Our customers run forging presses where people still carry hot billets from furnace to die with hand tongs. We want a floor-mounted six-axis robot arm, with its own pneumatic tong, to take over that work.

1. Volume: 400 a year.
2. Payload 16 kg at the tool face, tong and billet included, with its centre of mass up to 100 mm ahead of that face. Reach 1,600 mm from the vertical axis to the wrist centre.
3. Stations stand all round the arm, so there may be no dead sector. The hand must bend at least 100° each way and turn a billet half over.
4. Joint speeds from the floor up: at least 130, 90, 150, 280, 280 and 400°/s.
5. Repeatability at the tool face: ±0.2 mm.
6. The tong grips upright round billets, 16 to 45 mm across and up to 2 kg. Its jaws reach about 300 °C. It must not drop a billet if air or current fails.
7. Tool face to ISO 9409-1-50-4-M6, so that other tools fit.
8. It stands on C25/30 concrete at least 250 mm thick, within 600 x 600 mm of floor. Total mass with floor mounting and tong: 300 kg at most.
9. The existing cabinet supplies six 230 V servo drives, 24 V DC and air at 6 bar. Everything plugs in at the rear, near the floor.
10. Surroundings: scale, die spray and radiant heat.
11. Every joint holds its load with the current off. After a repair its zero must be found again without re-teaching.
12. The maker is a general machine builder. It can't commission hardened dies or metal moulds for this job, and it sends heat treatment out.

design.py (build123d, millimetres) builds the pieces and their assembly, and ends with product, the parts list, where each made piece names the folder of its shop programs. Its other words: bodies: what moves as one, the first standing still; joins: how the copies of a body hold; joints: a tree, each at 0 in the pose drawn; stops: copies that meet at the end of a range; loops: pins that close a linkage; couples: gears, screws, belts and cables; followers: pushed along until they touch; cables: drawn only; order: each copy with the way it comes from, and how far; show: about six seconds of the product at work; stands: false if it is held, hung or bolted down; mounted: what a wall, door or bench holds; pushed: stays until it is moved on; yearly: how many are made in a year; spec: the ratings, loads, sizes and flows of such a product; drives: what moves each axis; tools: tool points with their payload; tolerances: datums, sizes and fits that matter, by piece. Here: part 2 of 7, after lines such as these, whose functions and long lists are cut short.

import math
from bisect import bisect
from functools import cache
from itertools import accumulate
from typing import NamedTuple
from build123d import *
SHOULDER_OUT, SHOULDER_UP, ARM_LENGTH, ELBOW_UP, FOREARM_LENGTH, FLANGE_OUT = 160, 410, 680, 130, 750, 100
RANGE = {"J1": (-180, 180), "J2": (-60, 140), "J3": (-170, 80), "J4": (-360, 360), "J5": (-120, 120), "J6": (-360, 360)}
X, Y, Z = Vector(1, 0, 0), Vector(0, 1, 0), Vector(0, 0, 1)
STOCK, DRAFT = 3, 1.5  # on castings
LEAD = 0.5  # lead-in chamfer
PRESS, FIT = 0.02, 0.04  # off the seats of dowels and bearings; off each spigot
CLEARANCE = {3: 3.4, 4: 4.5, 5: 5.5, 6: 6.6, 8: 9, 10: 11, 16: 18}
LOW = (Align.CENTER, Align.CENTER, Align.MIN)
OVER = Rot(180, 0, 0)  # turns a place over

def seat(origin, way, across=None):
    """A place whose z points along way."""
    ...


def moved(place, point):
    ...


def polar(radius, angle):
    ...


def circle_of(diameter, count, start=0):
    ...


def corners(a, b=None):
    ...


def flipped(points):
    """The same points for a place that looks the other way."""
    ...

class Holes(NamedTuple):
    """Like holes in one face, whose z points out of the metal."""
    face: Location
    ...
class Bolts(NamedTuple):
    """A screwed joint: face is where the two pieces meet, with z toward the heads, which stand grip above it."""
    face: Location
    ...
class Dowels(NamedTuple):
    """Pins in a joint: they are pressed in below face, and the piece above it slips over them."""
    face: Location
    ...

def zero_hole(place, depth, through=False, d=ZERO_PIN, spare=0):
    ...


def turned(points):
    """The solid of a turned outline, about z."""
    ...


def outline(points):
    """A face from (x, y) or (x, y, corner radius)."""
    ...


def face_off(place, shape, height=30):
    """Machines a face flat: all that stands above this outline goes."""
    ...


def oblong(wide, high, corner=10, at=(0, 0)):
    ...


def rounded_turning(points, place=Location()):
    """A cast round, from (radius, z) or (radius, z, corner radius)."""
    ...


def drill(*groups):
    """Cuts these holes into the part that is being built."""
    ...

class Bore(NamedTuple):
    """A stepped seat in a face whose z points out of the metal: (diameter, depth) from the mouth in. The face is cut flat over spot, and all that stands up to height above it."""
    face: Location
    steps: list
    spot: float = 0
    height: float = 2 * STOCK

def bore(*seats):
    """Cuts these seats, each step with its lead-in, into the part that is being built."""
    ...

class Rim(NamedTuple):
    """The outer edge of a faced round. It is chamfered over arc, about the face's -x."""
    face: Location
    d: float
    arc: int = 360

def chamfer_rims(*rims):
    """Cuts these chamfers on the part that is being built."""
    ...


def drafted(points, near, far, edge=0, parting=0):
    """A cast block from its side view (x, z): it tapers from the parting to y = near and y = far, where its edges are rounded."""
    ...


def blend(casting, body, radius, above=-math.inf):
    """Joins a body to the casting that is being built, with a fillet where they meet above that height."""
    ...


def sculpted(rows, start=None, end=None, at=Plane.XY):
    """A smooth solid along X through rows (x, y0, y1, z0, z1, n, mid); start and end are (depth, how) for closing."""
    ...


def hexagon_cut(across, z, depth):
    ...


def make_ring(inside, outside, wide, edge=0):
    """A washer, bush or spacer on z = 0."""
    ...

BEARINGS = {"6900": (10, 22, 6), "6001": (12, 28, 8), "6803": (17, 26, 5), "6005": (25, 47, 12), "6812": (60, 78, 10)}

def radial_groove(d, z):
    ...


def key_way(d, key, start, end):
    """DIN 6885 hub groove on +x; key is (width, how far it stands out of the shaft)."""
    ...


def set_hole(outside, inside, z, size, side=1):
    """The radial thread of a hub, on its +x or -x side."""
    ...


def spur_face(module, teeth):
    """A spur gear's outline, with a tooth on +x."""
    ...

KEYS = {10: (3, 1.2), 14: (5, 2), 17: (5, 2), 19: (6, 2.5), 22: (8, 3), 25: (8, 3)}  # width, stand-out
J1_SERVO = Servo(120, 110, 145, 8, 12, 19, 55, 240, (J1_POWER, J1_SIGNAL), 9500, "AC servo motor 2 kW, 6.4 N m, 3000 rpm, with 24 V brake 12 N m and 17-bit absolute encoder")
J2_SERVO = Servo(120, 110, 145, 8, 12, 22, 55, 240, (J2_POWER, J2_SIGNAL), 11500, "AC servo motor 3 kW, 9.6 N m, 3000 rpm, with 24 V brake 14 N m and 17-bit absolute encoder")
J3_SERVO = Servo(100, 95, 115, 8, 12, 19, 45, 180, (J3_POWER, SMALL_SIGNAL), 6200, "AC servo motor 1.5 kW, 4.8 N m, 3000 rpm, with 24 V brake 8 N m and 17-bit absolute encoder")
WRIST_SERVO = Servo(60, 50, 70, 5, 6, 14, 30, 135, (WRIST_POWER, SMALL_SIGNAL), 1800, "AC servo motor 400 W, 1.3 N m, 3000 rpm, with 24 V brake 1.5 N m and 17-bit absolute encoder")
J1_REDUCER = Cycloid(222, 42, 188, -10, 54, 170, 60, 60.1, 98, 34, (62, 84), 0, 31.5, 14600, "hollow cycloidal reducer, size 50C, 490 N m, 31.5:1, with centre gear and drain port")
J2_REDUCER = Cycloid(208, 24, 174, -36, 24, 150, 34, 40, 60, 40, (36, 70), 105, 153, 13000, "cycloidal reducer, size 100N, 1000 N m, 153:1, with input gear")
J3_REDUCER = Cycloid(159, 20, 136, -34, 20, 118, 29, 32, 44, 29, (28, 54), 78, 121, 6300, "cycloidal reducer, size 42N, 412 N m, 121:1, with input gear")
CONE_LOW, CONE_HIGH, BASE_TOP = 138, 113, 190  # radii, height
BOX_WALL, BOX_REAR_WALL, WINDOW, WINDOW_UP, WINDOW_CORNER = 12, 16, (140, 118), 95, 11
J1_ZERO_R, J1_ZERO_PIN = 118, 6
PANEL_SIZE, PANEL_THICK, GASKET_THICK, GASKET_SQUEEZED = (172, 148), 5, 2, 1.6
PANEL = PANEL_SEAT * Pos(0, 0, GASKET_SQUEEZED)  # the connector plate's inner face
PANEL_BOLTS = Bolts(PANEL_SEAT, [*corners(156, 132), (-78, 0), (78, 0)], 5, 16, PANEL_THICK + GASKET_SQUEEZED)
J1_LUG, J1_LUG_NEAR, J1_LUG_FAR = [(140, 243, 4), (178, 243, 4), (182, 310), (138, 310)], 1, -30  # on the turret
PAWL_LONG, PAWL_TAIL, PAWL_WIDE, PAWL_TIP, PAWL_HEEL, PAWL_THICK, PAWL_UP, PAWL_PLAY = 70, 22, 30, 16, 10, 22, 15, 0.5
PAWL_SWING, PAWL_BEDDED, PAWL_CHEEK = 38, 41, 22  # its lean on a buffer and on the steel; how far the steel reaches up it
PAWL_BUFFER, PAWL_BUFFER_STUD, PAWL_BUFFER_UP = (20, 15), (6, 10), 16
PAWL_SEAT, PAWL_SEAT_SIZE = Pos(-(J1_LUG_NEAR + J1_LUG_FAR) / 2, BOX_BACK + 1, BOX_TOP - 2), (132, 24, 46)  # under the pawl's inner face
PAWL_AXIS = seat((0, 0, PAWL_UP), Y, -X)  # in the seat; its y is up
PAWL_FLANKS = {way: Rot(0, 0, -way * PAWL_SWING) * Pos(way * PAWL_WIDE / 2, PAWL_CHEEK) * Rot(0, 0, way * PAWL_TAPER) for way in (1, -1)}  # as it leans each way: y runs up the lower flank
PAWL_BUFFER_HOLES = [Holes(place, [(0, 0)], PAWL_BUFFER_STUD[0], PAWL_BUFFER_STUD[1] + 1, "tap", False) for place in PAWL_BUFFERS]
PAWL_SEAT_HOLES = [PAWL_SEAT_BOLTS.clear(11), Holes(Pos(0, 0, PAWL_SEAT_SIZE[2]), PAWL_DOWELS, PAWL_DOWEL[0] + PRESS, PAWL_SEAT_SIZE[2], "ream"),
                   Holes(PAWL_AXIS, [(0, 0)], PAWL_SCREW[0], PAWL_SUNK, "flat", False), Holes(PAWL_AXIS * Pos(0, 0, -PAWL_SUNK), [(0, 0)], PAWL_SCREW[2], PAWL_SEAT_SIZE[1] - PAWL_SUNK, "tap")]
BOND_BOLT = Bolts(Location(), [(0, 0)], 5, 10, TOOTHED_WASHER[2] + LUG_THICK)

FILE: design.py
def pawl_room():
    """Between the cheeks, about the pawl's axis: narrow at the waist, and set back above it for the buffers."""
    heel, hip = [moved(Rot(0, 0, PAWL_BEDDED), p) for p in ((PAWL_HEEL / 2, -PAWL_TAIL), (PAWL_WIDE / 2, 0))]
    low, cheek = [moved(Rot(0, 0, -PAWL_BEDDED), (PAWL_WIDE / 2, up)) for up in (0, PAWL_CHEEK)]
    corner, horn = [moved(PAWL_FLANKS[1], (PAWL_BUFFER[1], up)) for up in (0, PAWL_SEAT_SIZE[2])]
    foot, waist = heel + (heel - hip) / 2, Axis(heel, hip - heel).intersect(Axis(low, cheek - low))
    side = [(foot.X, foot.Y), (waist.X, waist.Y), (cheek.X, cheek.Y), (corner.X, corner.Y, 5.5), (horn.X, horn.Y)]
    return outline([*side, *[(-x, *rest) for x, *rest in side[::-1]]])


def pawl_seat_outline():
    long, deep, _ = PAWL_SEAT_SIZE
    return oblong(long, deep + PAWL_THICK, 2, (0, (PAWL_THICK - deep) / 2))


def make_pawl_seat():
    with BuildPart() as block:
        extrude(pawl_seat_outline(), PAWL_SEAT_SIZE[2])
        face_off(PAWL_AXIS, pawl_room())
        drill(*PAWL_SEAT_HOLES, *PAWL_BUFFER_HOLES)
    return block.part


def make_pawl_buffer():
    stud, long = PAWL_BUFFER_STUD
    return turned([(0, -long), (stud, -long, 0.6), (stud, 0), (PAWL_BUFFER[0], 0), (*PAWL_BUFFER, 1), (0, PAWL_BUFFER[1])])


def make_shoulder_screw(d, long, size, tip):
    with BuildPart() as screw:
        add(turned([(0, -tip), (size, -tip, 0.6), (size, 0), (d - FIT, 0), (d - FIT, long), (1.5 * d, long), (1.5 * d, long + 0.75 * d, 1), (0, long + 0.75 * d)]))
        hexagon_cut(d / 2, long + 0.75 * d, 0.4 * d)
    return screw.part


# The connector plate, in its own frame. All
class Connector(NamedTuple):
    """A heavy-duty connector of the B series, lying level."""
    at: tuple
    long: int  # of its housing
    cut: int
    glands: tuple

    @property
    def holes(self):
        return corners(self.long + 10, 32)

    @property
    def place(self):
        return PANEL * Pos(*self.at, PANEL_THICK)


POWER, SIGNAL = Connector((0, 36), 120, 112, (-25, 25)), Connector((-14, -40), 73, 66, (0,))  # sizes 24 B and 10 B
SOCKET_WIDE, SOCKET_CUT, SOCKET_HIGH, SOCKET_DEEP, HOOD_END = 43, 35, 28, 12, 100
LATCH_WIDE, LATCH_THICK, LATCH_OUT, LATCH_PIVOT, LATCH_PEG = 57, 3, 12, (14, 16), (14, 38)  # a lever at each end hooks over two pegs of the hood; pivot and peg: in from the end, and up
SOCKET_BOLTS = Bolts(Pos(0, 0, PANEL_THICK), [(c.at[0] + u, c.at[1] + v) for c in (POWER, SIGNAL) for u, v in c.holes], 4, 8, 4)
AIR_INLET_AT, COUPLING_HOLE = (56, -44), 12.2


class Lead(NamedTuple):
    """A cable that rises through J1: its place in the grip behind the sockets, and in the seal on the turret."""
    d: int
    grip: tuple
    seal: tuple


LEADS = {"J1 power": Lead(11, (-9, 33), (-13.5, 4)), "J2 power": Lead(12, (-26, 33), (13, 5)), "upper power": Lead(14, (9, 33), (7, -11.5)),
         "J1 encoder": Lead(6, (-32, -44), (-6, 15.5)), "J2 encoder": Lead(6, (-20, -44), (3, 16.5)), "upper signal": Lead(11, (-4, -44), (-8, -12.5)), "air": Lead(6, (44, -44), (-1, -1))}


class Grip(NamedTuple):
    """A clamp frame on two spacers, behind a socket."""
    size: tuple
    at: tuple
    screws: list
    leads: list


POWER_GRIP, SIGNAL_GRIP = Grip((98, 40), (0, 25), [(-42, 13), (42, 13)], list(LEADS)[:3]), Grip((116, 22), (-6, -44), [(-56, -44), (28, -44)], list(LEADS)[3:])
GRIP_THICK, GRIP_SPACER = 16, (5.3, 10, 40)
GRIP_BOLTS = Bolts(OVER, flipped(POWER_GRIP.screws + SIGNAL_GRIP.screws), 5, 60, GRIP_SPACER[2] + GRIP_THICK - 0.5)
BOARD_SIZE, BOARD_THICK, BOARD_AT, BOARD_HOLES, STANDOFF = (132, 40), 1.6, (0, -13), corners(124, 32), (4.2, 20)
BOARD = Pos(*BOARD_AT, PANEL_THICK - STANDOFF[1]) * Rot(0, 180, 0)  # its parts face into the base
BOARD_SOCKET, BOARD_CORNER, CELL_AT = (0, 12), 2, (3.5, -3)  # the plus end of one cell; the other lies opposite
HOLDER_PEGS = Holes(Pos(0, 0, BOARD_THICK), [(way * (CELL_AT[0] + x), CELL_AT[1] + way * y) for way in (-1, 1) for x, y in ((2.75, 6), (49.2, -6))], 2.6, BOARD_THICK)  # of an AA holder
STANDOFF_AT = [(BOARD_AT[0] + x, BOARD_AT[1] + y) for x, y in BOARD_HOLES]
BOARD_BOLTS = Bolts(BOARD, BOARD_HOLES, 3, 8, BOARD_THICK)
EARTH_BOLT, OUTER_EARTH_BOLT = [BOND_BOLT._replace(face=place, length=6) for place in (Pos(-22, 10) * OVER, Pos(77, -24, PANEL_THICK))]
PANEL_HOLES = [*[b.tapped(PANEL_THICK) for b in (SOCKET_BOLTS, EARTH_BOLT, OUTER_EARTH_BOLT, GRIP_BOLTS)], Holes(Pos(0, 0, PANEL_THICK), STANDOFF_AT, STANDOFF[0], PANEL_THICK)]


def panel_outline(gasket=False):
    with BuildSketch(mode=Mode.PRIVATE) as flat:
        RectangleRounded(*PANEL_SIZE, 6)
        with Locations(*PANEL_BOLTS.points):
            Circle(CLEARANCE[PANEL_BOLTS.size] / 2, mode=Mode.SUBTRACT)
        if gasket:
            RectangleRounded(*WINDOW, WINDOW_CORNER, mode=Mode.SUBTRACT)
        else:
            for connector in (POWER, SIGNAL):
                with Locations(connector.at):
                    RectangleRounded(connector.cut, SOCKET_CUT, 2, mode=Mode.SUBTRACT)
            with Locations(AIR_INLET_AT):
                Circle(COUPLING_HOLE / 2, mode=Mode.SUBTRACT)
    return flat.sketch


def make_panel_gasket():
    with BuildPart() as gasket:
        extrude(panel_outline(gasket=True), GASKET_THICK)
    return gasket.part


def make_connector_plate():
    with BuildPart() as plate:
        extrude(panel_outline(), PANEL_THICK)
        drill(*PANEL_HOLES)
    return plate.part


def cross_pins(c, at, long):
    """Through a connector, near both its ends."""
    with Locations(*[seat((way * (c.long / 2 - at[0]), 0, at[1]), Y) for way in (-1, 1)]):
        Cylinder(3, long)


def make_latch(c):
    """A locking lever, shut: two cheeks and the handle between them."""
    (pivot, low), (peg, high), end = LATCH_PIVOT, LATCH_PEG, c.long / 2
    side = outline([(end - pivot - 6, low - 6, 5), (end - pivot + 6, low - 6, 5), (end + LATCH_OUT, high - 4, 2), (end + LATCH_OUT, high + 6, 2), (end - peg - 6, high + 6, 5)])
    with BuildPart(mode=Mode.PRIVATE) as latch:
        extrude(side.moved(seat((0, 0, 0), -Y)), LATCH_WIDE / 2, both=True)
        Box(2 * (end + LATCH_OUT - LATCH_THICK), LATCH_WIDE - 2 * LATCH_THICK, HOOD_END, align=LOW, mode=Mode.SUBTRACT)
        drill(Holes(seat((end - peg, LATCH_WIDE / 2, high), Y), [(0, 0)], 6, LATCH_WIDE))
    return latch.part


def make_socket(c):
    with BuildPart() as socket:
        extrude(oblong(c.long + 20, SOCKET_WIDE, 4), SOCKET_BOLTS.grip)
        extrude(oblong(c.long, SOCKET_WIDE, 5), SOCKET_HIGH)
        extrude(oblong(c.cut - 1, SOCKET_CUT - 1, 3), -SOCKET_DEEP)
        cross_pins(c, LATCH_PIVOT, LATCH_WIDE)
        add([make_latch(c).moved(Rot(0, 0, turn)) for turn in (0, 180)])
        drill(Holes(Pos(0, 0, SOCKET_BOLTS.grip), c.holes, CLEARANCE[4], SOCKET_BOLTS.grip))
    return socket.part


def make_hood(c):
    with BuildPart() as hood:
        extrude(Plane.XY.offset(SOCKET_HIGH) * oblong(c.long, SOCKET_WIDE, 5), 52, taper=3)
        fillet(hood.edges().group_by(Axis.Z)[-1], 2)
        cross_pins(c, LATCH_PEG, LATCH_WIDE)
        for x in c.glands:
            add(turned([(0, 70), (30, 70), (30, HOOD_END - 8), (22, HOOD_END), (0, HOOD_END)]).moved(Pos(x, 0)))
    return hood.part


def make_cable_grip(g):
    """In the connector plate's frame."""
    front = Pos(0, 0, -GRIP_SPACER[2])
    with BuildPart() as grip:
        extrude(oblong(*g.size, 5, g.at).moved(front), GRIP_THICK, dir=-Z)
        drill(GRIP_BOLTS._replace(points=flipped(g.screws)).clear(0.5), *[Holes(front, [LEADS[name].grip], LEADS[name].d, GRIP_THICK) for name in g.leads])
    return grip.part


def make_battery_board():
    with BuildPart() as board:
        extrude(oblong(*BOARD_SIZE, BOARD_CORNER), BOARD_THICK)
        drill(Holes(Pos(0, 0, BOARD_THICK), BOARD_HOLES, 3.2, BOARD_THICK), HOLDER_PEGS)
    return board.part


# ---------------------------------------------------------------- turret, J1 and J2
DISC_R, DISC_LOW, DISC_HIGH, HUB_HIGH = 125, 234, 266, 290
J1_MODULE, J1_TEETH, J1_GEARS_AT, J1_FACE = 1.25, (28, 108), 256, 14
J1_MOTOR_BACK, J1_MOTOR_UP, PEDESTAL, PEDESTAL_FRONT = J1_MODULE * sum(J1_TEETH) / 2, 335, 132, -24
J2_MOTOR_Y, J2_CASE_Y = 5, -68
SHOULDER_FLOOR = -14
BOSS_R, BOSS_FAR, BOSS_CREST, BOSS_NOSE_R = 114, -84, -48, 88
NECK_SIDE, NECK_NEAR, NECK_FAR = [(24, 250, 8), (108, 243, 20), (168, 278, 20), (206, 326, 20), (190, 410, 20), (110, 478, 20), (62, 462, 25), (42, 330, 60)], 6, -66
GREASE_BOSS, GREASE_BOSS_R = Pos(SHOULDER_OUT - 8, -22, SHOULDER_UP + 122), 14
LEDGE_SIDE, LEDGE_NEAR, LEDGE_FAR = [(72, 440, 4), (150, 440, 4), (150, 505, 4), (72, 490, 8)], 2, -36  # from the grease boss rearward, over the J2 motor
ZERO_Y = -80  # of the gauge pin, which passes a stop block into the rim below it
GUARD_D, GUARD_BORE, GUARD_TOP, GUARD_FLANGE, GUARD_SPIGOT, GUARD_RING = 54, 46, 297, (82, 5), (60, 9), 288  # an O-ring at each end keeps the grease from the cables
CABLE_SEAL_LONG, CENTRE_BEARING_SIZE = 20, BEARINGS["6812"]
J1_SEAL = (J1_REDUCER.spigot, 208, 9)
PINION_POCKET, PINION_FLOOR, PEDESTAL_FLOOR = 42, J1_GEARS_AT - 2, 297
NECK_POCKET, NECK_POCKET_R = seat((90, -16, 295), -Y), 15  # its floor
PLUG, PLUG_PITCH = (10, 8), 1  # DIN 906 M10 x 1, on the grease rooms

J1_MOTOR = seat((-J1_MOTOR_BACK, 0, J1_MOTOR_UP), -Z, -X)
J2_MOTOR = seat((SHOULDER_OUT, J2_MOTOR_Y, SHOULDER_UP), -Y, Z)
J2_SEAT = seat((SHOULDER_OUT, J2_CASE_Y, SHOULDER_UP), -Y, Z)
J1_OUT, J1_UNDER = BASE_TOP + J1_REDUCER.out, BASE_TOP + J1_REDUCER.rear + 2
J1_CARRIER_BOLTS = Bolts(Pos(0, 0, J1_OUT) * OVER, [polar(77, post + a) for post in (0, 120, 240) for a in (-24, 0, 24)], 8, 70, 57)  # their heads are bedded in liquid sealant
GUARD_BOLTS = Bolts(Pos(0, 0, J1_UNDER) * OVER, circle_of(71, 4, 45), 4, 12, GUARD_FLANGE[1])
J2_CASE_BOLTS = Bolts(J2_SEAT, circle_of(190, 12, 15), 8, 30, J2_REDUCER.flange - 9)


def motor_bolts(place, m, length, stand=0):
    return Bolts(place * OVER * Pos(0, 0, -stand), m.holes, m.screw, length, m.flange + stand)


def input_bolt(place, m, length, grip):
    return Bolts(place * Pos(0, 0, m.reach), [(0, 0)], 6, length, grip)


def plug_hole(place, depth):
    return Holes(place, [(0, 0)], PLUG[0], depth, "tap", fine=PLUG_PITCH)


# The stops of J2 and J3: a steel block on the lower arm runs onto a cast lug, with a polyurethane buffer between them. The buffers take the arm at full speed and load
# (152 J and 89 J, under 4 J a cm3) within their stroke
STOP_WIDE, STOP_SPARE, STOP_FAR, LUG_ARC = 30, 2, -94, 16  # the stops are met this many degrees beyond the ranges
BUFFER_LONG, BUFFER_STROKE = 40, 20
BUFFER_BOLT = Bolts(Location(), [(0, 0)], 5, 16, 8)


class Stop(NamedTuple):
    radius: int
    angle: int  # of its block at zero; angles run forward from straight up
    flank: float  # the block's ends lie parallel to the lug at the end of the stroke
    high: int
    buffer: int  # its width
    near: int  # y, where the lugs begin

    @property
    def reach(self):
        """Degrees from the block's middle, at the end of the range, to the lug's face."""
        inner = self.radius - STOP_WIDE / 2
        return STOP_SPARE + self.flank + math.degrees(math.acos((BUFFER_LONG - BUFFER_STROKE) / math.hypot(inner, BUFFER_LONG)) - math.atan2(inner, BUFFER_LONG))

    def lug(self, axis, inner, start, end):
        outer = self.radius + STOP_WIDE / 2 - 1
        side = [(axis.X + polar(r, a)[1], axis.Z + polar(r, a)[0], 2) for r, a in ((inner, start), (outer, start), (outer, end), (inner, end))]
        return drafted(side, self.near, STOP_FAR, 0, self.near)

    def buffer_seat(self, axis, angle, way):
        """On the drafted face of a lug, which goes on that way from this angle."""
        return Pos(axis.X, self.near, axis.Z) * Rot(0, angle, 0) * Rot(0, 0, way * DRAFT) * seat((0, STOP_FAR + self.buffer / 2 - self.near, self.radius), -way * X)

    @property
    def block_seat(self):
        """For a buffer on the block's front end, in the block's frame."""
        return Pos(0, self.radius) * Rot(0, 0, self.flank) * seat((BUFFER_STROKE - BUFFER_LONG, -self.radius, STOP_FAR + self.buffer / 2 - ARM_NEAR), X, Z)


J2_STOP, J3_STOP = Stop(132, 11, 25, 40, 40, -50), Stop(105, 170, 26.5, 19, 22, -40)
J1_MOTOR_BOLTS, J2_MOTOR_BOLTS = motor_bolts(J1_MOTOR, J1_SERVO, 25), motor_bolts(J2_MOTOR, J2_SERVO, 20)
J2_LUGS = [(J2_STOP.angle + end + way * J2_STOP.reach, way) for end, way in zip(RANGE["J2"], (-1, 1))]
J2_LUG_FACES = [J2_STOP.buffer_seat(J2_SEAT.position, *lug) for lug in J2_LUGS]  # the J1 pawl passes the front one, whose buffer therefore rides on the block
TURRET_PLUGS = [Pos(0, 52, HUB_HIGH - 4), GREASE_BOSS]
TURRET_BORES = {
    "under": Bore(Pos(0, 0, DISC_LOW) * OVER, [(J1_SEAL[1], 11), (J1_REDUCER.carrier, J1_OUT - DISC_LOW), (140, J1_GEARS_AT + J1_FACE + 2 - DISC_LOW), (CENTRE_BEARING_SIZE[1] - PRESS, J1_GEARS_AT + J1_FACE + 2 + CENTRE_BEARING_SIZE[2] - DISC_LOW), (68, J1_GEARS_AT + J1_FACE + 4 + CENTRE_BEARING_SIZE[2] - DISC_LOW), (GUARD_D, GUARD_TOP + 0.5 - DISC_LOW)], 2 * DISC_R + 10, 12),
    "J1 motor": Bore(J1_MOTOR * OVER, [(J1_SERVO.spigot, J1_SERVO.pilot + 1)]),
    "J2 reducer": Bore(J2_SEAT, [(J2_REDUCER.spigot, 2 - J2_REDUCER.rear)], J2_REDUCER.outside + 1, 30),
    "J2 motor": Bore(J2_MOTOR * OVER, [(J2_SERVO.spigot, J2_MOTOR_Y - SHOULDER_FLOOR + 1)], 2 * BOSS_NOSE_R + 10),
}
PEDESTAL_TOP = (J1_MOTOR * OVER, oblong(PEDESTAL + 24, PEDESTAL + 24))
CABLE_WAY = Holes(Pos(0, 0, GUARD_TOP) * OVER, [(0, 0)], GUARD_BORE + 1, 8)  # through the pedestal's fillet
HARNESS_BRACKET_X, HARNESS_BRACKET_Z, HARNESS_BRACKET_OUT, BRACKET_THICK = (-92, -16), (304, 378), -124, 4  # it carries the trunk's first clamp
HARNESS_BRACKET_BOLTS = Bolts(seat((0, -PEDESTAL / 2, 0), -Y), [(-80, 316), (-50, 316)], 6, 14, BRACKET_THICK)
TURRET_CLAMP = seat((HARNESS_BRACKET_X[1], -103, 347), X, Z) * Rot(0, 0, 20)  # the trunk dives under the shoulder
J1_DRAIN = seat((-J1_REDUCER.outside / 2, 0, 12), -X)  # in the reducer's case, below its discs
J1_DRAIN_HOLE = plug_hole(J1_DRAIN, (J1_REDUCER.outside - J1_REDUCER.pins) / 2 + 1)
J2_ZERO = Pos(SHOULDER_OUT, ZERO_Y, SHOULDER_UP) * Rot(0, J2_STOP.angle, 0) * Pos(0, 0, BOSS_R)
SPRUE_FLAT = (seat((0, DISC_R - 0.6, DISC_LOW + 12), Y), oblong(40, 40))  # where the sprue stood
TURRET_HOLES = [J1_CARRIER_BOLTS.tapped(), J1_MOTOR_BOLTS.tapped(), J2_CASE_BOLTS.tapped(), J2_MOTOR_BOLTS.tapped(), Holes(Pos(-J1_MOTOR_BACK, 0, PEDESTAL_FLOOR + 1), [(0, 0)], PINION_POCKET, PEDESTAL_FLOOR + 1 - PINION_FLOOR, "flat", False),
                zero_hole(Pos(0, J1_ZERO_R, DISC_LOW) * OVER, 40, True, J1_ZERO_PIN)]
TURRET_PORTS = [plug_hole(TURRET_PLUGS[0] * Pos(0, 0, 5), 20), plug_hole(GREASE_BOSS, 14)._replace(through=False), Holes(GREASE_BOSS, [(0, 0)], 6, 52), HARNESS_BRACKET_BOLTS.tapped(), zero_hole(J2_ZERO, 11, True),
                BUFFER_BOLT._replace(face=J2_LUG_FACES[0]).tapped()]


@cache
def turret_skin():
    back, half = -J1_MOTOR_BACK, PEDESTAL / 2
    top = J1_MOTOR_UP + STOCK + 1
    with BuildPart(mode=Mode.PRIVATE) as skin:
        add(rounded_turning([(0, DISC_LOW - 9), (DISC_R, DISC_LOW - 2), (DISC_R, DISC_HIGH, 9), (92, HUB_HIGH - 8, 20), (0, HUB_HIGH + 6)]))
        blend(skin, drafted(NECK_SIDE, NECK_NEAR, NECK_FAR, 7), 5)
        blend(skin, drafted([(back - 16, DISC_LOW + 12, 12), (PEDESTAL_FRONT, DISC_LOW + 12, 12), (PEDESTAL_FRONT, top, 9), (back - half, top, 9), (back - half, top - 40, 20)], half, -half, 6), 8)
        blend(skin, rounded_turning([(0, BOSS_FAR), (BOSS_R - 0.5, BOSS_FAR, 3), (BOSS_R + 0.5, BOSS_CREST, 25), (BOSS_NOSE_R, -1, 8), (BOSS_NOSE_R - 4, J2_MOTOR_Y + STOCK), (0, J2_MOTOR_Y + STOCK)], seat((SHOULDER_OUT, 0, SHOULDER_UP), Y)), 6)
        blend(skin, rounded_turning([(0, -36), (GREASE_BOSS_R + 3, -36), (GREASE_BOSS_R, 0, 3), (0, 0)], GREASE_BOSS), 6)
        blend(skin, drafted(J1_LUG, J1_LUG_NEAR, J1_LUG_FAR), 8)
        add(drafted(LEDGE_SIDE, LEDGE_NEAR, LEDGE_FAR, 1.5))
        with BuildPart(mode=Mode.SUBTRACT):  # the neck is set back where the stop block passes
            add(rounded_turning([(BOSS_R + 1, J2_STOP.near - 1, 2), (BOSS_R + 60, J2_STOP.near - 1), (BOSS_R + 60, STOP_FAR), (BOSS_R, STOP_FAR)], seat((SHOULDER_OUT, 0, SHOULDER_UP), Y)))
            extrude(oblong(100, 100).moved(J2_LUG_FACES[1] * Pos(0, 0, -1)), 80, dir=Plane(J2_LUG_FACES[1]).z_dir, mode=Mode.INTERSECT)
        for angle, way in J2_LUGS:
            add(J2_STOP.lug(J2_SEAT.position, BOSS_R - 8, angle, angle + way * LUG_ARC))
        add(rounded_turning([(0, 0), (NECK_POCKET_R, 0, 10), (NECK_POCKET_R + 2, 75), (0, 75)], NECK_POCKET), mode=Mode.SUBTRACT)
    return skin.part


@cache
def turret_rooms():
    """The gear room under the disc, the pedestal's hollow and the shoulder's. All"""
    roof = J1_GEARS_AT + J1_FACE - 1
    gears = rounded_turning([(0, DISC_LOW - 12), (J1_SEAL[1] / 2 - STOCK, DISC_LOW - 12), (J1_SEAL[1] / 2 - STOCK - 1, DISC_LOW + 8, 3), (70 - STOCK, DISC_LOW + 8, 3), (69 - STOCK, roof, 5), (0, roof)])
    pedestal = rounded_turning([(0, PEDESTAL_FLOOR), (47, PEDESTAL_FLOOR, 12), (50, J1_MOTOR_UP + 8), (0, J1_MOTOR_UP + 8)], Pos(-J1_MOTOR_BACK, 0, 0))
    shoulder = rounded_turning([(0, BOSS_FAR - 1), (101, BOSS_FAR - 1), (100, J2_CASE_Y - STOCK, 3), (84, J2_CASE_Y - STOCK, 3), (83, -33, 3), (78, -33), (72, SHOULDER_FLOOR, 6), (52, SHOULDER_FLOOR, 3), (51, J2_MOTOR_Y + STOCK + 1), (0, J2_MOTOR_Y + STOCK + 1)], seat((SHOULDER_OUT, 0, SHOULDER_UP), Y))
    return gears, pedestal, shoulder


def make_turret():
    with BuildPart() as turret:
        add(turret_skin())
        add(list(turret_rooms()), mode=Mode.SUBTRACT)
        face_off(*PEDESTAL_TOP)
        face_off(*SPRUE_FLAT)
        bore(*TURRET_BORES.values())
        drill(*TURRET_HOLES, *TURRET_PORTS, CABLE_WAY)
    return turret.part


GUARD_LONG = GUARD_TOP - J1_UNDER
GUARD_PROFILE = [(GUARD_BORE, -GUARD_FLANGE[1], 1), (GUARD_FLANGE[0], -GUARD_FLANGE[1], LEAD), (GUARD_FLANGE[0], 0, LEAD), (GUARD_SPIGOT[0], 0), (*GUARD_SPIGOT, LEAD), (GUARD_D - 0.05, GUARD_SPIGOT[1]), (GUARD_D - 0.05, GUARD_LONG, 1), (GUARD_BORE, GUARD_LONG, 1)]
GUARD_HOLES = GUARD_BOLTS.seen_from(Pos(0, 0, J1_UNDER)).clear()


def make_guard_tube():
    with BuildPart() as tube:
        add(turned(GUARD_PROFILE))
        radial_groove(GUARD_D, GUARD_RING - J1_UNDER)
        radial_groove(GUARD_SPIGOT[0], GUARD_SPIGOT[1] / 2)
        drill(GUARD_HOLES)
    return tube.part


def make_cable_seal():
    """It shuts the guard tube's mouth, and grips each cable."""
    with BuildPart() as seal:
        add(make_ring(0, GUARD_BORE + 2.2, CABLE_SEAL_LONG, 2))
        drill(*[Holes(Pos(0, 0, CABLE_SEAL_LONG), [lead.seal], lead.d, CABLE_SEAL_LONG) for lead in LEADS.values()])
    return seal.part


def make_centre_gear():
    low, high, (hub, _, wide) = J1_GEARS_AT - BASE_TOP, J1_GEARS_AT + J1_FACE + 2 - BASE_TOP, CENTRE_BEARING_SIZE
    with BuildPart() as gear:
        extrude(Plane.XY.offset(low + 1) * spur_face(J1_MODULE, J1_TEETH[1]), J1_FACE - 2, dir=Z)
        add(turned([(0, J1_REDUCER.levels[1]), (hub, J1_REDUCER.levels[1]), (hub, J1_REDUCER.out - 8.8), (hub + 3, J1_REDUCER.out - 8.8), (hub + 3, high), (hub, high), (hub, high + wide, LEAD), (0, high + wide)]))
        drill(Holes(Pos(0, 0, high + wide), [(0, 0)], GUARD_D + 1, 100))
    return gear.part


# The pinions and the J4 wheel stand on the end face of their teeth. All
J1_PINION_LONG, J1_PINION_HUB, J1_PINION_SET = 54, 31, 44  # the hub is 1.6 diameters long on the shaft, so that a stylus reaches its keyway
J1_PINION_STEP = (16, J1_MOTOR_UP - J1_SERVO.reach - J1_GEARS_AT)  # in its bore: it meets the shaft's end, and so sets the teeth level with the centre gear
J1_PINION = Pos(-J1_MOTOR_BACK, 0, J1_GEARS_AT) * Rot(0, 0, 180 + 180 / J1_TEETH[0])
J1_ROTOR = J1_MOTOR * Rot(0, 0, -180 / J1_TEETH[0])


def tip_d(module, teeth):
    return module * (teeth + 2)

J1_PINION_PROFILE = [(J1_SERVO.shaft, J1_PINION_STEP[1]), J1_PINION_STEP, (J1_PINION_STEP[0], 0, LEAD), (tip_d(J1_MODULE, J1_TEETH[0]), 0, LEAD), (tip_d(J1_MODULE, J1_TEETH[0]), J1_FACE), (J1_PINION_HUB, J1_FACE), (J1_PINION_HUB, J1_PINION_LONG, LEAD), (J1_SERVO.shaft, J1_PINION_LONG, 0.4)]
J1_PINION_HOLE = set_hole(J1_PINION_HUB, J1_SERVO.shaft, J1_PINION_SET, 6, -1)


def toothed(profile, module, teeth, face):
    """A turned blank, hobbed from z = 0 to face."""
    with BuildPart(mode=Mode.PRIVATE) as gear:
        add(turned(profile))
        with BuildSketch():
            Circle(tip_d(module, teeth))
            add(spur_face(module, teeth), mode=Mode.SUBTRACT)
        extrude(amount=face, mode=Mode.SUBTRACT)
    return gear.part


def make_j1_pinion():
    with BuildPart() as pinion:
        add(toothed(J1_PINION_PROFILE, J1_MODULE, J1_TEETH[0], J1_FACE))
        key_way(J1_SERVO.shaft, KEYS[J1_SERVO.shaft], 0, J1_PINION_LONG)
        drill(J1_PINION_HOLE)
    return pinion.part


# ---------------------------------------------------------------- lower arm
# Its rows: along it, half its width, its far face
ARM_ROWS = [(-98, 98, -176, -98), (85, 76, -190, -100), (170, 63, -197, -108), (250, 56, -195, -112), (360, 51, -186, -111), (465, 51, -173, -103), (555, 53, -161, -98), (ARM_LENGTH + 66, 66, -150, -98)]
ARM_PARTING, ARM_FULL, ARM_NEAR = -134, (7, 5), -95
ARM_WALL, ARM_HOLLOW = 12, [(100, 70, -192, -108), *ARM_ROWS[2:-2], (590, 52, -161, -101)]
ARM_PLANE = Plane((0, 0, 0), Z, Y)
J2_HUB_R, J3_HUB_R, HUB_FAR, HUB_POCKET_R, HUB_FLOOR, HEAD_FAR, HEAD_POCKET_R = 91, 63, -186, 76, -135, -152, 30
GREASE_ROOMS, GREASE_FLOOR = [(0, 44), (ARM_LENGTH, 32)], -110  # height and radius
DRAINS = [seat((way * (radius - 17), HUB_FLOOR, up), -Y) for up, radius in GREASE_ROOMS for way in (-1, 1)]  # plugged grease drains, by which the casting is also screwed down for machining
DRAIN_HOLES = [Holes(place, [(0, 0)], CLEARANCE[6], GREASE_FLOOR - HUB_FLOOR) for place in DRAINS]
CORE_HOLE_D, CORE_HOLE_UP, FAR_CORE_HOLES = 36, 534, [(165, -197), (420, -180)]
CLAMPS, CLAMP_LEAN = [(-6, -193, 330), (0, -165, 560)], 20  # the middles of their pads; the lower clamp leans back, which eases the trunk's bend with the arm laid back
CLAMP_SIZE, CLAMP_PITCH, TRUNK_D = (59, 30, 42), 40, 28  # DIN 3015-1, group 4
J3_CASE_Y = -72
J2_OUT_Y, J3_OUT_Y = J2_CASE_Y - J2_REDUCER.out, J3_CASE_Y - J3_REDUCER.out
J2_CARRIER, J3_CARRIER = seat((0, J2_CASE_Y, 0), -Y, Z), seat((0, J3_CASE_Y, ARM_LENGTH), -Y, Z)
J2_CARRIER_BOLTS = Bolts(J2_CARRIER * Pos(0, 0, J2_REDUCER.out), circle_of(128, 12, 15), 10, 45, 30)
J3_CARRIER_BOLTS = Bolts(J3_CARRIER * Pos(0, 0, J3_REDUCER.out), circle_of(98, 9, 0), 8, 50, 37)
HUB_COVER, HUB_COVER_D, HUB_COVER_THICK = seat((0, HUB_FAR, 0), -Y), 178, 2
HUB_COVER_BOLTS = Bolts(HUB_COVER, circle_of(167, 4, 45), 5, 12, HUB_COVER_THICK)
BLOCKS = [Pos(0, 0, up) * Rot(0, stop.angle, 0) * seat((0, ARM_NEAR, stop.radius), Y) for up, stop in ((0, J2_STOP), (ARM_LENGTH, J3_STOP))]
BLOCK_BOLTS = Bolts(Location(), [(-18, 0), (18, 0)], 8, 20, 9)
BLOCK_PAD, BLOCK_SPIGOT = (54, 22), (20, 8)  # the spigot takes the blow
BLOCK_ZERO = zero_hole(seat((0, STOP_WIDE / 2, ZERO_Y - ARM_NEAR), Y), STOP_WIDE, True)
CLAMP_PADS = [(seat(CLAMPS[0], -Y), (64, 46)), (seat(CLAMPS[1], -Y), CLAMP_SIZE)]
CLAMP_SEATS = [place * Rot(0, 0, lean) for (place, _), lean in zip(CLAMP_PADS, (CLAMP_LEAN, 0))]
CLAMP_BOLTS = Bolts(Location(), [(-CLAMP_PITCH / 2, 0), (CLAMP_PITCH / 2, 0)], 6, 40, CLAMP_SIZE[2] - 10)
ARM_BOND = CLAMP_SEATS[0] * Pos(-21, 22) * Rot(0, 0, 90 - CLAMP_LEAN)  # the arm's earth point
CAP_SEATS = [seat((0, ARM_NEAR - 6, CORE_HOLE_UP), Y), *[seat((0, y + 3, up), -Y) for up, y in FAR_CORE_HOLES]]
ARM_BORES = [Bore(seat((0, ARM_NEAR, 0), Y), [(J2_REDUCER.carrier, ARM_NEAR - J2_OUT_Y)], 2 * J2_HUB_R + 8), Bore(seat((0, ARM_NEAR, ARM_LENGTH), Y), [(J3_REDUCER.carrier, ARM_NEAR - J3_OUT_Y)], 2 * J3_HUB_R + 8),
             Bore(HUB_COVER, [], 2 * J2_HUB_R + 8), *[Bore(place, [(CORE_HOLE_D, 16)], CORE_HOLE_D + 6, 10) for place in CAP_SEATS]]
ARM_RIMS = [Rim(seat((0, ARM_NEAR, 0), Y, Z), 2 * J2_HUB_R), Rim(seat((0, ARM_NEAR, ARM_LENGTH), Y, Z), 2 * J3_HUB_R), Rim(seat((0, HUB_FAR, 0), -Y, Z), 2 * J2_HUB_R - 2, 250)]  # the last runs out into the arm
BLOCK_BORES = [Bore(place, [(BLOCK_SPIGOT[0], BLOCK_SPIGOT[1] + 0.5)]) for place in BLOCKS]
ARM_PADS = [*[(place, oblong(80, 46)) for place in BLOCKS], *[(place, oblong(80, size[1] + 30)) for place, size in CLAMP_PADS]]
ARM_HOLES = [J2_CARRIER_BOLTS.clear(6), J3_CARRIER_BOLTS.clear(15), HUB_COVER_BOLTS.tapped(), *[BLOCK_BOLTS._replace(face=place).tapped() for place in BLOCKS], *[CLAMP_BOLTS._replace(face=place).tapped() for place in CLAMP_SEATS],
             *[plug_hole(place, 12)._replace(through=False) for place in DRAINS], BOND_BOLT._replace(face=ARM_BOND).tapped()]


def arm_rows(rows, wall=0):
    return [(z, wall - half, half - wall, far + wall, near - wall, ARM_FULL, ARM_PARTING) for z, half, far, near in rows]


def arm_boss(radius, up, end):
    """A round that rises from the parting to y = end."""
    long = abs(end - ARM_PARTING)
    return rounded_turning([(0, 0), (radius + long * math.tan(math.radians(DRAFT)), 0), (radius, long, 2), (0, long)], seat((0, ARM_PARTING, up), Y if end > ARM_PARTING else -Y))


def arm_pad(place, size, deep):
    with BuildPart(mode=Mode.PRIVATE) as pad:
        extrude(Plane(place).offset(-deep) * oblong(size[0] + 10, size[1] + 10, 8), deep + STOCK, taper=5)
    return pad.part


@cache
def arm_skin():
    with BuildPart(mode=Mode.PRIVATE) as skin:
        add(sculpted(arm_rows(ARM_ROWS), (ARM_ROWS[0][1], "z"), (ARM_ROWS[-1][1], "z"), ARM_PLANE))
        add([arm_boss(J2_HUB_R, 0, ARM_NEAR + STOCK), arm_boss(J3_HUB_R, ARM_LENGTH, ARM_NEAR + STOCK), arm_boss(J2_HUB_R - 1, 0, HUB_FAR - STOCK)])
        add([*[arm_pad(place, BLOCK_PAD, 18) for place in BLOCKS], *[arm_pad(place, size, 18) for place, size in CLAMP_PADS]])
        for up, radius, end in ((0, HUB_POCKET_R, HUB_FAR - STOCK), (ARM_LENGTH, HEAD_POCKET_R, HEAD_FAR)):
            add(rounded_turning([(0, 0), (radius - 2, 0, 3), (radius, HUB_FLOOR - end + 1), (0, HUB_FLOOR - end + 1)], seat((0, HUB_FLOOR, up), -Y)), mode=Mode.SUBTRACT)
        for up, radius in GREASE_ROOMS:
            add(rounded_turning([(0, 0), (radius - 1, 0, 4), (radius, 20), (0, 20)], seat((0, GREASE_FLOOR, up), Y)), mode=Mode.SUBTRACT)
    return skin.part


@cache
def arm_room():
    with BuildPart(mode=Mode.PRIVATE) as room:
        add(sculpted(arm_rows(ARM_HOLLOW, ARM_WALL), (25, "dome"), (25, "dome"), ARM_PLANE))
        for place in CAP_SEATS:
            add(make_ring(0, CORE_HOLE_D - 2 * STOCK, 36).moved(place * Pos(0, 0, -26)))
    return room.part


def make_lower_arm():
    with BuildPart() as arm:
        add(arm_skin())
        add(arm_room(), mode=Mode.SUBTRACT)
        for pad in ARM_PADS:
            face_off(*pad, 2 * STOCK)
        bore(*ARM_BORES, *BLOCK_BORES)
        chamfer_rims(*ARM_RIMS)
        drill(*ARM_HOLES, *DRAIN_HOLES)
    return arm.part


def hub_cover_outline():
    with BuildSketch(mode=Mode.PRIVATE) as flat:
        Circle(HUB_COVER_D / 2)
        with Locations(*HUB_COVER_BOLTS.points):
            Circle(CLEARANCE[HUB_COVER_BOLTS.size] / 2, mode=Mode.SUBTRACT)
    return flat.sketch


def make_hub_cover():
    with BuildPart() as cover:
        extrude(hub_cover_outline(), HUB_COVER_THICK)
    return cover.part


def block_outline(stop):
    """Its +y side looks at the axis."""
    flank = math.radians(stop.flank)
    side = [(((stop.radius - y) * math.sin(flank) - BUFFER_LONG + BUFFER_STROKE) / math.cos(flank), y, 3) for y in (-STOP_WIDE / 2, STOP_WIDE / 2)]
    return outline([*side, *[(-x, *rest) for x, *rest in side[::-1]]])


def block_holes(stop):
    return BLOCK_BOLTS.clear(stop.high - BLOCK_BOLTS.grip)


def block_side_holes(stop):
    return [BLOCK_ZERO, BUFFER_BOLT._replace(face=stop.block_seat).tapped()] if stop is J2_STOP else [BLOCK_ZERO]


def make_stop_block(stop):
    d, long = BLOCK_SPIGOT
    with BuildPart() as block:
        extrude(block_outline(stop), stop.high)
        add(turned([(0, -long), (d - FIT, -long, LEAD), (d - FIT, 0), (0, 0)]))
        drill(block_holes(stop), *block_side_holes(stop))
    return block.part


def make_buffer(stop):
    with BuildPart() as buffer:
        extrude(oblong(stop.buffer, STOP_WIDE, 3), BUFFER_LONG)
        drill(BUFFER_BOLT.clear(BUFFER_LONG - BUFFER_BOLT.grip))
    return buffer.part


def make_core_cap():
    return turned([(0, -1), (CORE_HOLE_D - 4, -1), (CORE_HOLE_D - 4, -7), (CORE_HOLE_D + 0.6, -7, 0.8), (CORE_HOLE_D + 0.6, -1), (CORE_HOLE_D, 0), (CORE_HOLE_D + 4, 0), (CORE_HOLE_D + 4, 2, 1), (0, 2.5)])


@cache
def make_harness_clamp():
    with BuildPart() as clamp:
        extrude(oblong(*CLAMP_SIZE[:2], 5), CLAMP_SIZE[2])
        drill(CLAMP_BOLTS.clear(CLAMP_SIZE[2] - CLAMP_BOLTS.grip), Holes(seat((0, CLAMP_SIZE[1] / 2, CLAMP_SIZE[2] / 2), Y), [(0, 0)], TRUNK_D, CLAMP_SIZE[1]))
    return clamp.part


HARNESS_BRACKET_HOLES = CLAMP_BOLTS._replace(face=TURRET_CLAMP).tapped(BRACKET_THICK)


def make_harness_bracket():
    (rear, front), (low, high) = HARNESS_BRACKET_X, HARNESS_BRACKET_Z
    x, y = front - BRACKET_THICK / 2, -(PEDESTAL + BRACKET_THICK) / 2
    with BuildPart() as bracket:
        extrude(sheet_section([(rear, y), (x, y), (x, HARNESS_BRACKET_OUT)], BRACKET_THICK, BRACKET_THICK).moved(Pos(0, 0, low)), high - low, dir=Z)
        drill(HARNESS_BRACKET_BOLTS.clear(), HARNESS_BRACKET_HOLES)
    return bracket.part


# ---------------------------------------------------------------- elbow housing and J3
BARREL_R, BARREL_END, BARREL_BORE = 73, 138, 100
CASE_BACK, CASE_FRONT, CASE_LOW, CASE_HIGH, CASE_NEAR, CASE_FAR = -62, 12, -70, 102, 108, -69
CASE_ROOM = [(-57, 55, 10), (-20, 94, 10), (62, 94, 10), (97, 55, 10), (97, -22, 10), (62, -56, 10), (-25, -56, 10), (-57, -24, 10)]  # (y, z)
ELBOW_WALL, BEARING_BOSS_R, BEARING_BOSS_END = 10, 34, -35.5
HUMP_SIDE, HUMP_HALF, HUMP_TOP = [(0, 20), (124, 20), (117, 117, 34), (0, 117, 10)], 44, 112
WEB_SIDE = [(20, -150, 10), (60, -150, 10), (84, -90, 40), (122, -40, 10), (20, -40, 10)]
J3_BOSS_R, J3_BOSS_FAR, J3_BOSS_CREST, J3_NOSE_R, J3_MOTOR_Y = 87, -86, -58, 69, 16
BAFFLE_R, BAFFLE_Y = 24, (-4, 4)  # a web before the motor's seal, by which the casting is screwed down for machining
J4_MODULE, J4_TEETH, J4_FACE, J4_GEARS_AT, J4_MOTOR_ANGLE = 1.25, (37, 63), 10, -61, 90  # the pinion passes its motor's register
J4_MOTOR_AT = polar(J4_MODULE * sum(J4_TEETH) / 2, J4_MOTOR_ANGLE)
J4_WHEEL_SET = 17.5
PLATE_SEAL, WHEEL_SEAL, BARREL_SEAL = (17, 23, 3), (17, 35, 5), (25, 40, 5)  # where the shafts leave the J4 gears' grease; liquid sealant shuts the wheel's keyway
J5_MOTOR_AT, J5_STAND, J6_STAND, MOTOR_PLATE_THICK = (75, 0), 33, 74, 12
PLATE_BACK = CASE_BACK - MOTOR_PLATE_THICK
REAR_PULLEYS_X = PLATE_BACK - 1


def along(x, y=0, z=0):
    """A place on the forearm that looks forward: its points are (y, z)."""
    return seat((x, y, z), X)


def backward(x, y=0, z=0):
    return seat((x, y, z), -X)


J3_AXIS = seat((0, 0, -ELBOW_UP), Y)
J3_SEAT = seat((0, J3_CASE_Y, -ELBOW_UP), -Y, Z)
J3_MOTOR = seat((0, J3_MOTOR_Y, -ELBOW_UP), -Y, -X)
J3_CASE_BOLTS = Bolts(J3_SEAT, circle_of(146, 16, 11.25), 6, 30, J3_REDUCER.flange - 7)  # at 15.6 N m each they hold 1850 N m by friction
J3_MOTOR_BOLTS = motor_bolts(J3_MOTOR, J3_SERVO, 25)
J3_LUG = [(J3_STOP.angle - end + way * J3_STOP.reach) % 360 for end, way in zip(RANGE["J3"], (1, -1))]  # one lug serves both ends
J3_BUFFERS = [J3_STOP.buffer_seat(J3_SEAT.position, angle, way) for angle, way in zip(J3_LUG, (1, -1))]
JUNCTION_PAD, JUNCTION_PAD_SIDE, SHELF_THICK = seat((0, -HUMP_HALF - 5, 0), -Y), [(24, 73, 6), (100, 73, 6), (100, 103, 6), (24, 103, 6)], 5
SHELF_BOLTS = Bolts(JUNCTION_PAD, [(x, z) for x in (32, 52) for z in (81, 95)], 6, 16, SHELF_THICK)
FOREARM_BOLTS = Bolts(along(BARREL_END), circle_of(122, 8, 10), 8, 30, 15)
ROOT_DOWEL = Dowels(FOREARM_BOLTS.face, [polar(61, 32.5)])
MOTOR_PLATE_BOLTS = Bolts(backward(CASE_BACK), flipped([(-52, 86), (92, 86), (92, -54), (-53, -54)]), 8, 25, MOTOR_PLATE_THICK)
MOTOR_PLATE_DOWELS, DOWEL = flipped([(-60, 70), (98, -39)]), (6, 16)
BRACKET_BOLTS = Bolts(Pos(0, 0, HUMP_TOP), [(28, -4), (68, -4)], 6, 12, BRACKET_THICK)
ELBOW_PLUGS = [seat((-14, -24, -ELBOW_UP - 88), -Z), Pos(J4_GEARS_AT + 0.5 + J4_WHEEL_SET, 0, CASE_HIGH), seat((-30, CASE_FAR, -14), -Y)]  # the last drains the J4 gears
BAFFLE_HOLES = Holes(seat((0, BAFFLE_Y[1], -ELBOW_UP), Y), circle_of(67, 6), CLEARANCE[6], BAFFLE_Y[1] - BAFFLE_Y[0])
ELBOW_BORES = {
    "forearm": Bore(along(BARREL_END), [(BARREL_BORE, 6)], 2 * BARREL_R + 10, 10),
    "bearing": Bore(backward(BEARING_BOSS_END), [(BEARINGS["6005"][1] - PRESS, BEARINGS["6005"][2]), (BARREL_SEAL[1], 20)], 2 * BEARING_BOSS_R + 8),
    "J3 reducer": Bore(J3_SEAT, [(J3_REDUCER.spigot, 2 - J3_REDUCER.rear)], J3_REDUCER.outside + 1, 30),
    "J3 motor": Bore(J3_MOTOR * OVER, [(J3_SERVO.spigot, J3_SERVO.pilot + 1)]),
}
ELBOW_FACES = {"back": (backward(CASE_BACK), oblong(240, 200, 10, (10, -22))), "hump": (Pos(0, 0, HUMP_TOP), oblong(150, 120, 10, (60, 0))), "J3 motor": (seat((0, J3_MOTOR_Y, -ELBOW_UP), Y), oblong(160, 140, 10, (0, 13))),
               "junction": (JUNCTION_PAD, oblong(92, 44, 11, (62, 88)))}
ELBOW_HOLES = [J3_CASE_BOLTS.tapped(), J3_MOTOR_BOLTS.tapped(), FOREARM_BOLTS.tapped(), MOTOR_PLATE_BOLTS.tapped(), BRACKET_BOLTS.tapped(16), SHELF_BOLTS.tapped(19), Holes(MOTOR_PLATE_BOLTS.face, MOTOR_PLATE_DOWELS, DOWEL[0] - PRESS, DOWEL[1] / 2 + 1, "ream", False), ROOT_DOWEL.tight()]
ELBOW_PORTS = [plug_hole(ELBOW_PLUGS[0], 12)._replace(through=False), Holes(ELBOW_PLUGS[0], [(0, 0)], 6, 36), plug_hole(ELBOW_PLUGS[1] * Pos(0, 0, 1), 10), plug_hole(ELBOW_PLUGS[2], 13),
               zero_hole(Pos(0, ZERO_Y, -ELBOW_UP) * Rot(0, J3_STOP.angle, 0) * Pos(0, 0, J3_BOSS_R), 9, True), *[BUFFER_BOLT._replace(face=place).tapped() for place in J3_BUFFERS]]


@cache
def elbow_skin():
    back = CASE_BACK - STOCK - 3
    with BuildPart(mode=Mode.PRIVATE) as skin:
        add(rounded_turning([(0, 0), (BARREL_R - 6, 0), (BARREL_R + 1, 70, 300), (BARREL_R, BARREL_END + 2), (0, BARREL_END + STOCK + 4)], along(0)))
        blend(skin, drafted([(back, CASE_LOW, 4), (CASE_FRONT, CASE_LOW, 12), (CASE_FRONT, CASE_HIGH, 12), (back, CASE_HIGH, 4)], CASE_NEAR, CASE_FAR), 10)
        blend(skin, drafted(HUMP_SIDE, HUMP_HALF, -HUMP_HALF, 7), 10)
        blend(skin, drafted(WEB_SIDE, 8, -34, 6), 8)
        add(rounded_turning([(0, J3_BOSS_FAR), (J3_BOSS_R - 0.5, J3_BOSS_FAR, 3), (J3_BOSS_R + 0.5, J3_BOSS_CREST, 25), (J3_NOSE_R, J3_MOTOR_Y - 4, 8), (J3_NOSE_R - 3, J3_MOTOR_Y + STOCK), (0, J3_MOTOR_Y + STOCK)], J3_AXIS))
        blend(skin, rounded_turning([(0, -26), (GREASE_BOSS_R + 2, -26), (GREASE_BOSS_R, 0, 3), (0, 0)], ELBOW_PLUGS[0]), 6)
        blend(skin, drafted(JUNCTION_PAD_SIDE, 4 - HUMP_HALF, JUNCTION_PAD.position.Y - STOCK, 0, 4 - HUMP_HALF), 2)
        add(J3_STOP.lug(J3_SEAT.position, J3_BOSS_R - 6, *J3_LUG))
    return skin.part


@cache
def elbow_rooms():
    """The hollow from the gear case through the barrel, and the one behind the J3 reducer."""
    mouth, inner, front = BARREL_BORE / 2 - STOCK, BARREL_R - ELBOW_WALL - 3, CASE_FRONT - ELBOW_WALL
    with BuildPart(mode=Mode.PRIVATE) as room:
        extrude(outline(CASE_ROOM).moved(along(CASE_BACK - 12)), front - CASE_BACK + 12, dir=X)
        fillet(room.edges().group_by(Axis.X)[-1], 5)
        add(rounded_turning([(0, BEARING_BOSS_END - STOCK), (BEARING_BOSS_R, BEARING_BOSS_END - STOCK, 3), (BEARING_BOSS_R + 2, front + 1), (0, front + 1)], along(0)), mode=Mode.SUBTRACT)
        add(rounded_turning([(0, CASE_BACK), (18, CASE_BACK), (18, -16, 3), (25, -12, 3), (26, CASE_FRONT + 4, 3), (inner, CASE_FRONT + 4, 8), (inner, BARREL_END - 38, 10), (mouth, BARREL_END - 24, 6), (mouth, BARREL_END + 8), (0, BARREL_END + 8)], along(0)))
        add(drafted([(18, 30), (104, 30), (102, HUMP_TOP - 13, 24), (18, HUMP_TOP - 13, 8)], HUMP_HALF - ELBOW_WALL, ELBOW_WALL - HUMP_HALF, 5))
    elbow = rounded_turning([(0, J3_BOSS_FAR - 1), (77, J3_BOSS_FAR - 1), (76.5, J3_CASE_Y - STOCK, 3), (65, J3_CASE_Y - STOCK, 3), (64, -39, 3), (60, -39), (55, BAFFLE_Y[0], 6), (BAFFLE_R + 0.3, BAFFLE_Y[0], 3), (BAFFLE_R, BAFFLE_Y[1], 3), (43, BAFFLE_Y[1], 3), (44, J3_MOTOR_Y + STOCK + 1), (0, J3_MOTOR_Y + STOCK + 1)], J3_AXIS)
    return room.part, elbow


def make_elbow_housing():
    with BuildPart() as elbow:
        add(elbow_skin())
        add(list(elbow_rooms()), mode=Mode.SUBTRACT)
        for face in ELBOW_FACES.values():
            face_off(*face, 12)
        bore(*ELBOW_BORES.values())
        drill(*ELBOW_HOLES, *ELBOW_PORTS, BAFFLE_HOLES)
    return elbow.part


# ---------------------------------------------------------------- the wrist's motors and their housing
COVER_FRONT, COVER_BACK, COVER_NEAR, COVER_FAR, COVER_TOP, COVER_LOW = -12, -295, 112, -74, 105, -75
SHEET, BEND_R, EDGE_BREAK = 1.5, 1.5, 0.3
FAR_WALL_LOW = -64  # a lip of the floor closes the rest
COVER_NOTCH = [(COVER_FRONT, -36), (-58, -53), (-68, FAR_WALL_LOW)]  # round the J3 boss
COVER_SCREWS_UP, REAR_FLANGE, REAR_FLANGE_SPAN, CLINCH = (-48, 76), 22, (-64, 94), 5.4
COVER_SCREWS_X = (CASE_BACK - MOTOR_PLATE_THICK / 2, COVER_BACK + 13)
FLOOR_SCREWS_Y = (30, 76)
COUPLINGS_AT, VALVE_GROMMET_AT, GROMMET_HOLE = [(-221, 66), (-185, -35)], (-262, 16), 12  # the couplings serve other tools; their hoses are left out
REAR_GLAND_AT, REAR_GLAND_HOLE = (84, -44), 25.2
COVER_STUD_AT, REAR_STUD_AT = (-250, 10), (-40, -20)  # each sheet has its earth stud, on a spot that is left bare
# The housing is shut against scale and spray: foam lies behind its seams, its sheets are bedded in sealant on the motor plate, and rubber shuts both ends of the duct.
# Its walls and the elbow carry off the motors' 80 W with a rise of 20 K. All
REAR_GASKET, GASKET_TOP_BAR, SEAM_STRIP = (8, 4), 4, (5, 15)  # width and thickness; width as fitted
FOAM_OVER, RUBBER_OVER, DUCT_SEAL_LONG = 1.4, 0.5, 12  # how far the gasket and the duct's seals are drawn into the sheets that squeeze them
DUCT_X, DUCT_Y, DUCT_INSIDE, DUCT_WING, DUCT_SLOT, DUCT_SLOT_X = (-236, -122), -38, (32, 18), 13, (66, 28), -186
DUCT_SCREWS = [(x, DUCT_Y + way * (DUCT_INSIDE[0] / 2 + SHEET + 8)) for x in (DUCT_X[0] + 12, DUCT_X[1] - 12) for way in (-1, 1)]
DUCT_CABLES = {11: -7, 9: 7}  # diameter: place across the duct
MOTOR_PLATE = backward(CASE_BACK)  # bedded in liquid sealant, it shuts the J4 gears in their grease
J4_MOTOR = seat((PLATE_BACK, *J4_MOTOR_AT), X, Y)
J5_MOTOR = seat((PLATE_BACK - J5_STAND, *J5_MOTOR_AT), X, -Z)
J6_MOTOR = seat((PLATE_BACK - J6_STAND, 0, 0), X, -Z)
WRIST_MOTOR_BOLTS = [motor_bolts(J4_MOTOR, WRIST_SERVO, 16), motor_bolts(J5_MOTOR, WRIST_SERVO, 16), motor_bolts(J6_MOTOR, WRIST_SERVO, 90, J6_STAND)]
J5_STAND_SEAT, EAR_FROM, EAR_OUT, EAR_THICK, EAR_TRAVEL = backward(PLATE_BACK, *J5_MOTOR_AT), 2, 44, 9, 3  # the stand slides in the slots of its ears to tension the belt
STAND_BOLTS = Bolts(J5_STAND_SEAT, [(12, -37.5), (12, 37.5)], 5, 16, EAR_THICK)
PLATE_EARTH_BOLT = EARTH_BOLT._replace(face=backward(PLATE_BACK, -25, -60))
PLATE_EARTH_HOLE = PLATE_EARTH_BOLT.seen_from(MOTOR_PLATE).tapped()
STAND_DOWELS = Dowels(backward(PLATE_BACK), [(0, -25), (0, 25)])  # they centre the J6 motor on the core shaft
MOTOR_RING, MOTOR_RING_GROOVE = (54, 1.5), (2, 1.15)  # the O-ring under the J4 motor's flange: bore and cord; its groove's width and depth
PLUG_BLOCK_AT, PLUG_BLOCK_SIZE = (-52, 31), (34, 70, 40)
PLUG_BLOCK = backward(PLATE_BACK, *PLUG_BLOCK_AT)
PLUG_BLOCK_BOLTS = Bolts(PLUG_BLOCK, [(0, -41), (0, 41)], 4, 12, 4)
COVER_BOLTS = [Bolts(seat((x, y - way * SHEET, z), way * Y), [(0, 0)], 4, 10, SHEET) for x in COVER_SCREWS_X for y, way in ((COVER_NEAR, 1), (COVER_FAR, -1)) for z in ((-20, COVER_SCREWS_UP[1] - 16) if x > -100 else COVER_SCREWS_UP)]
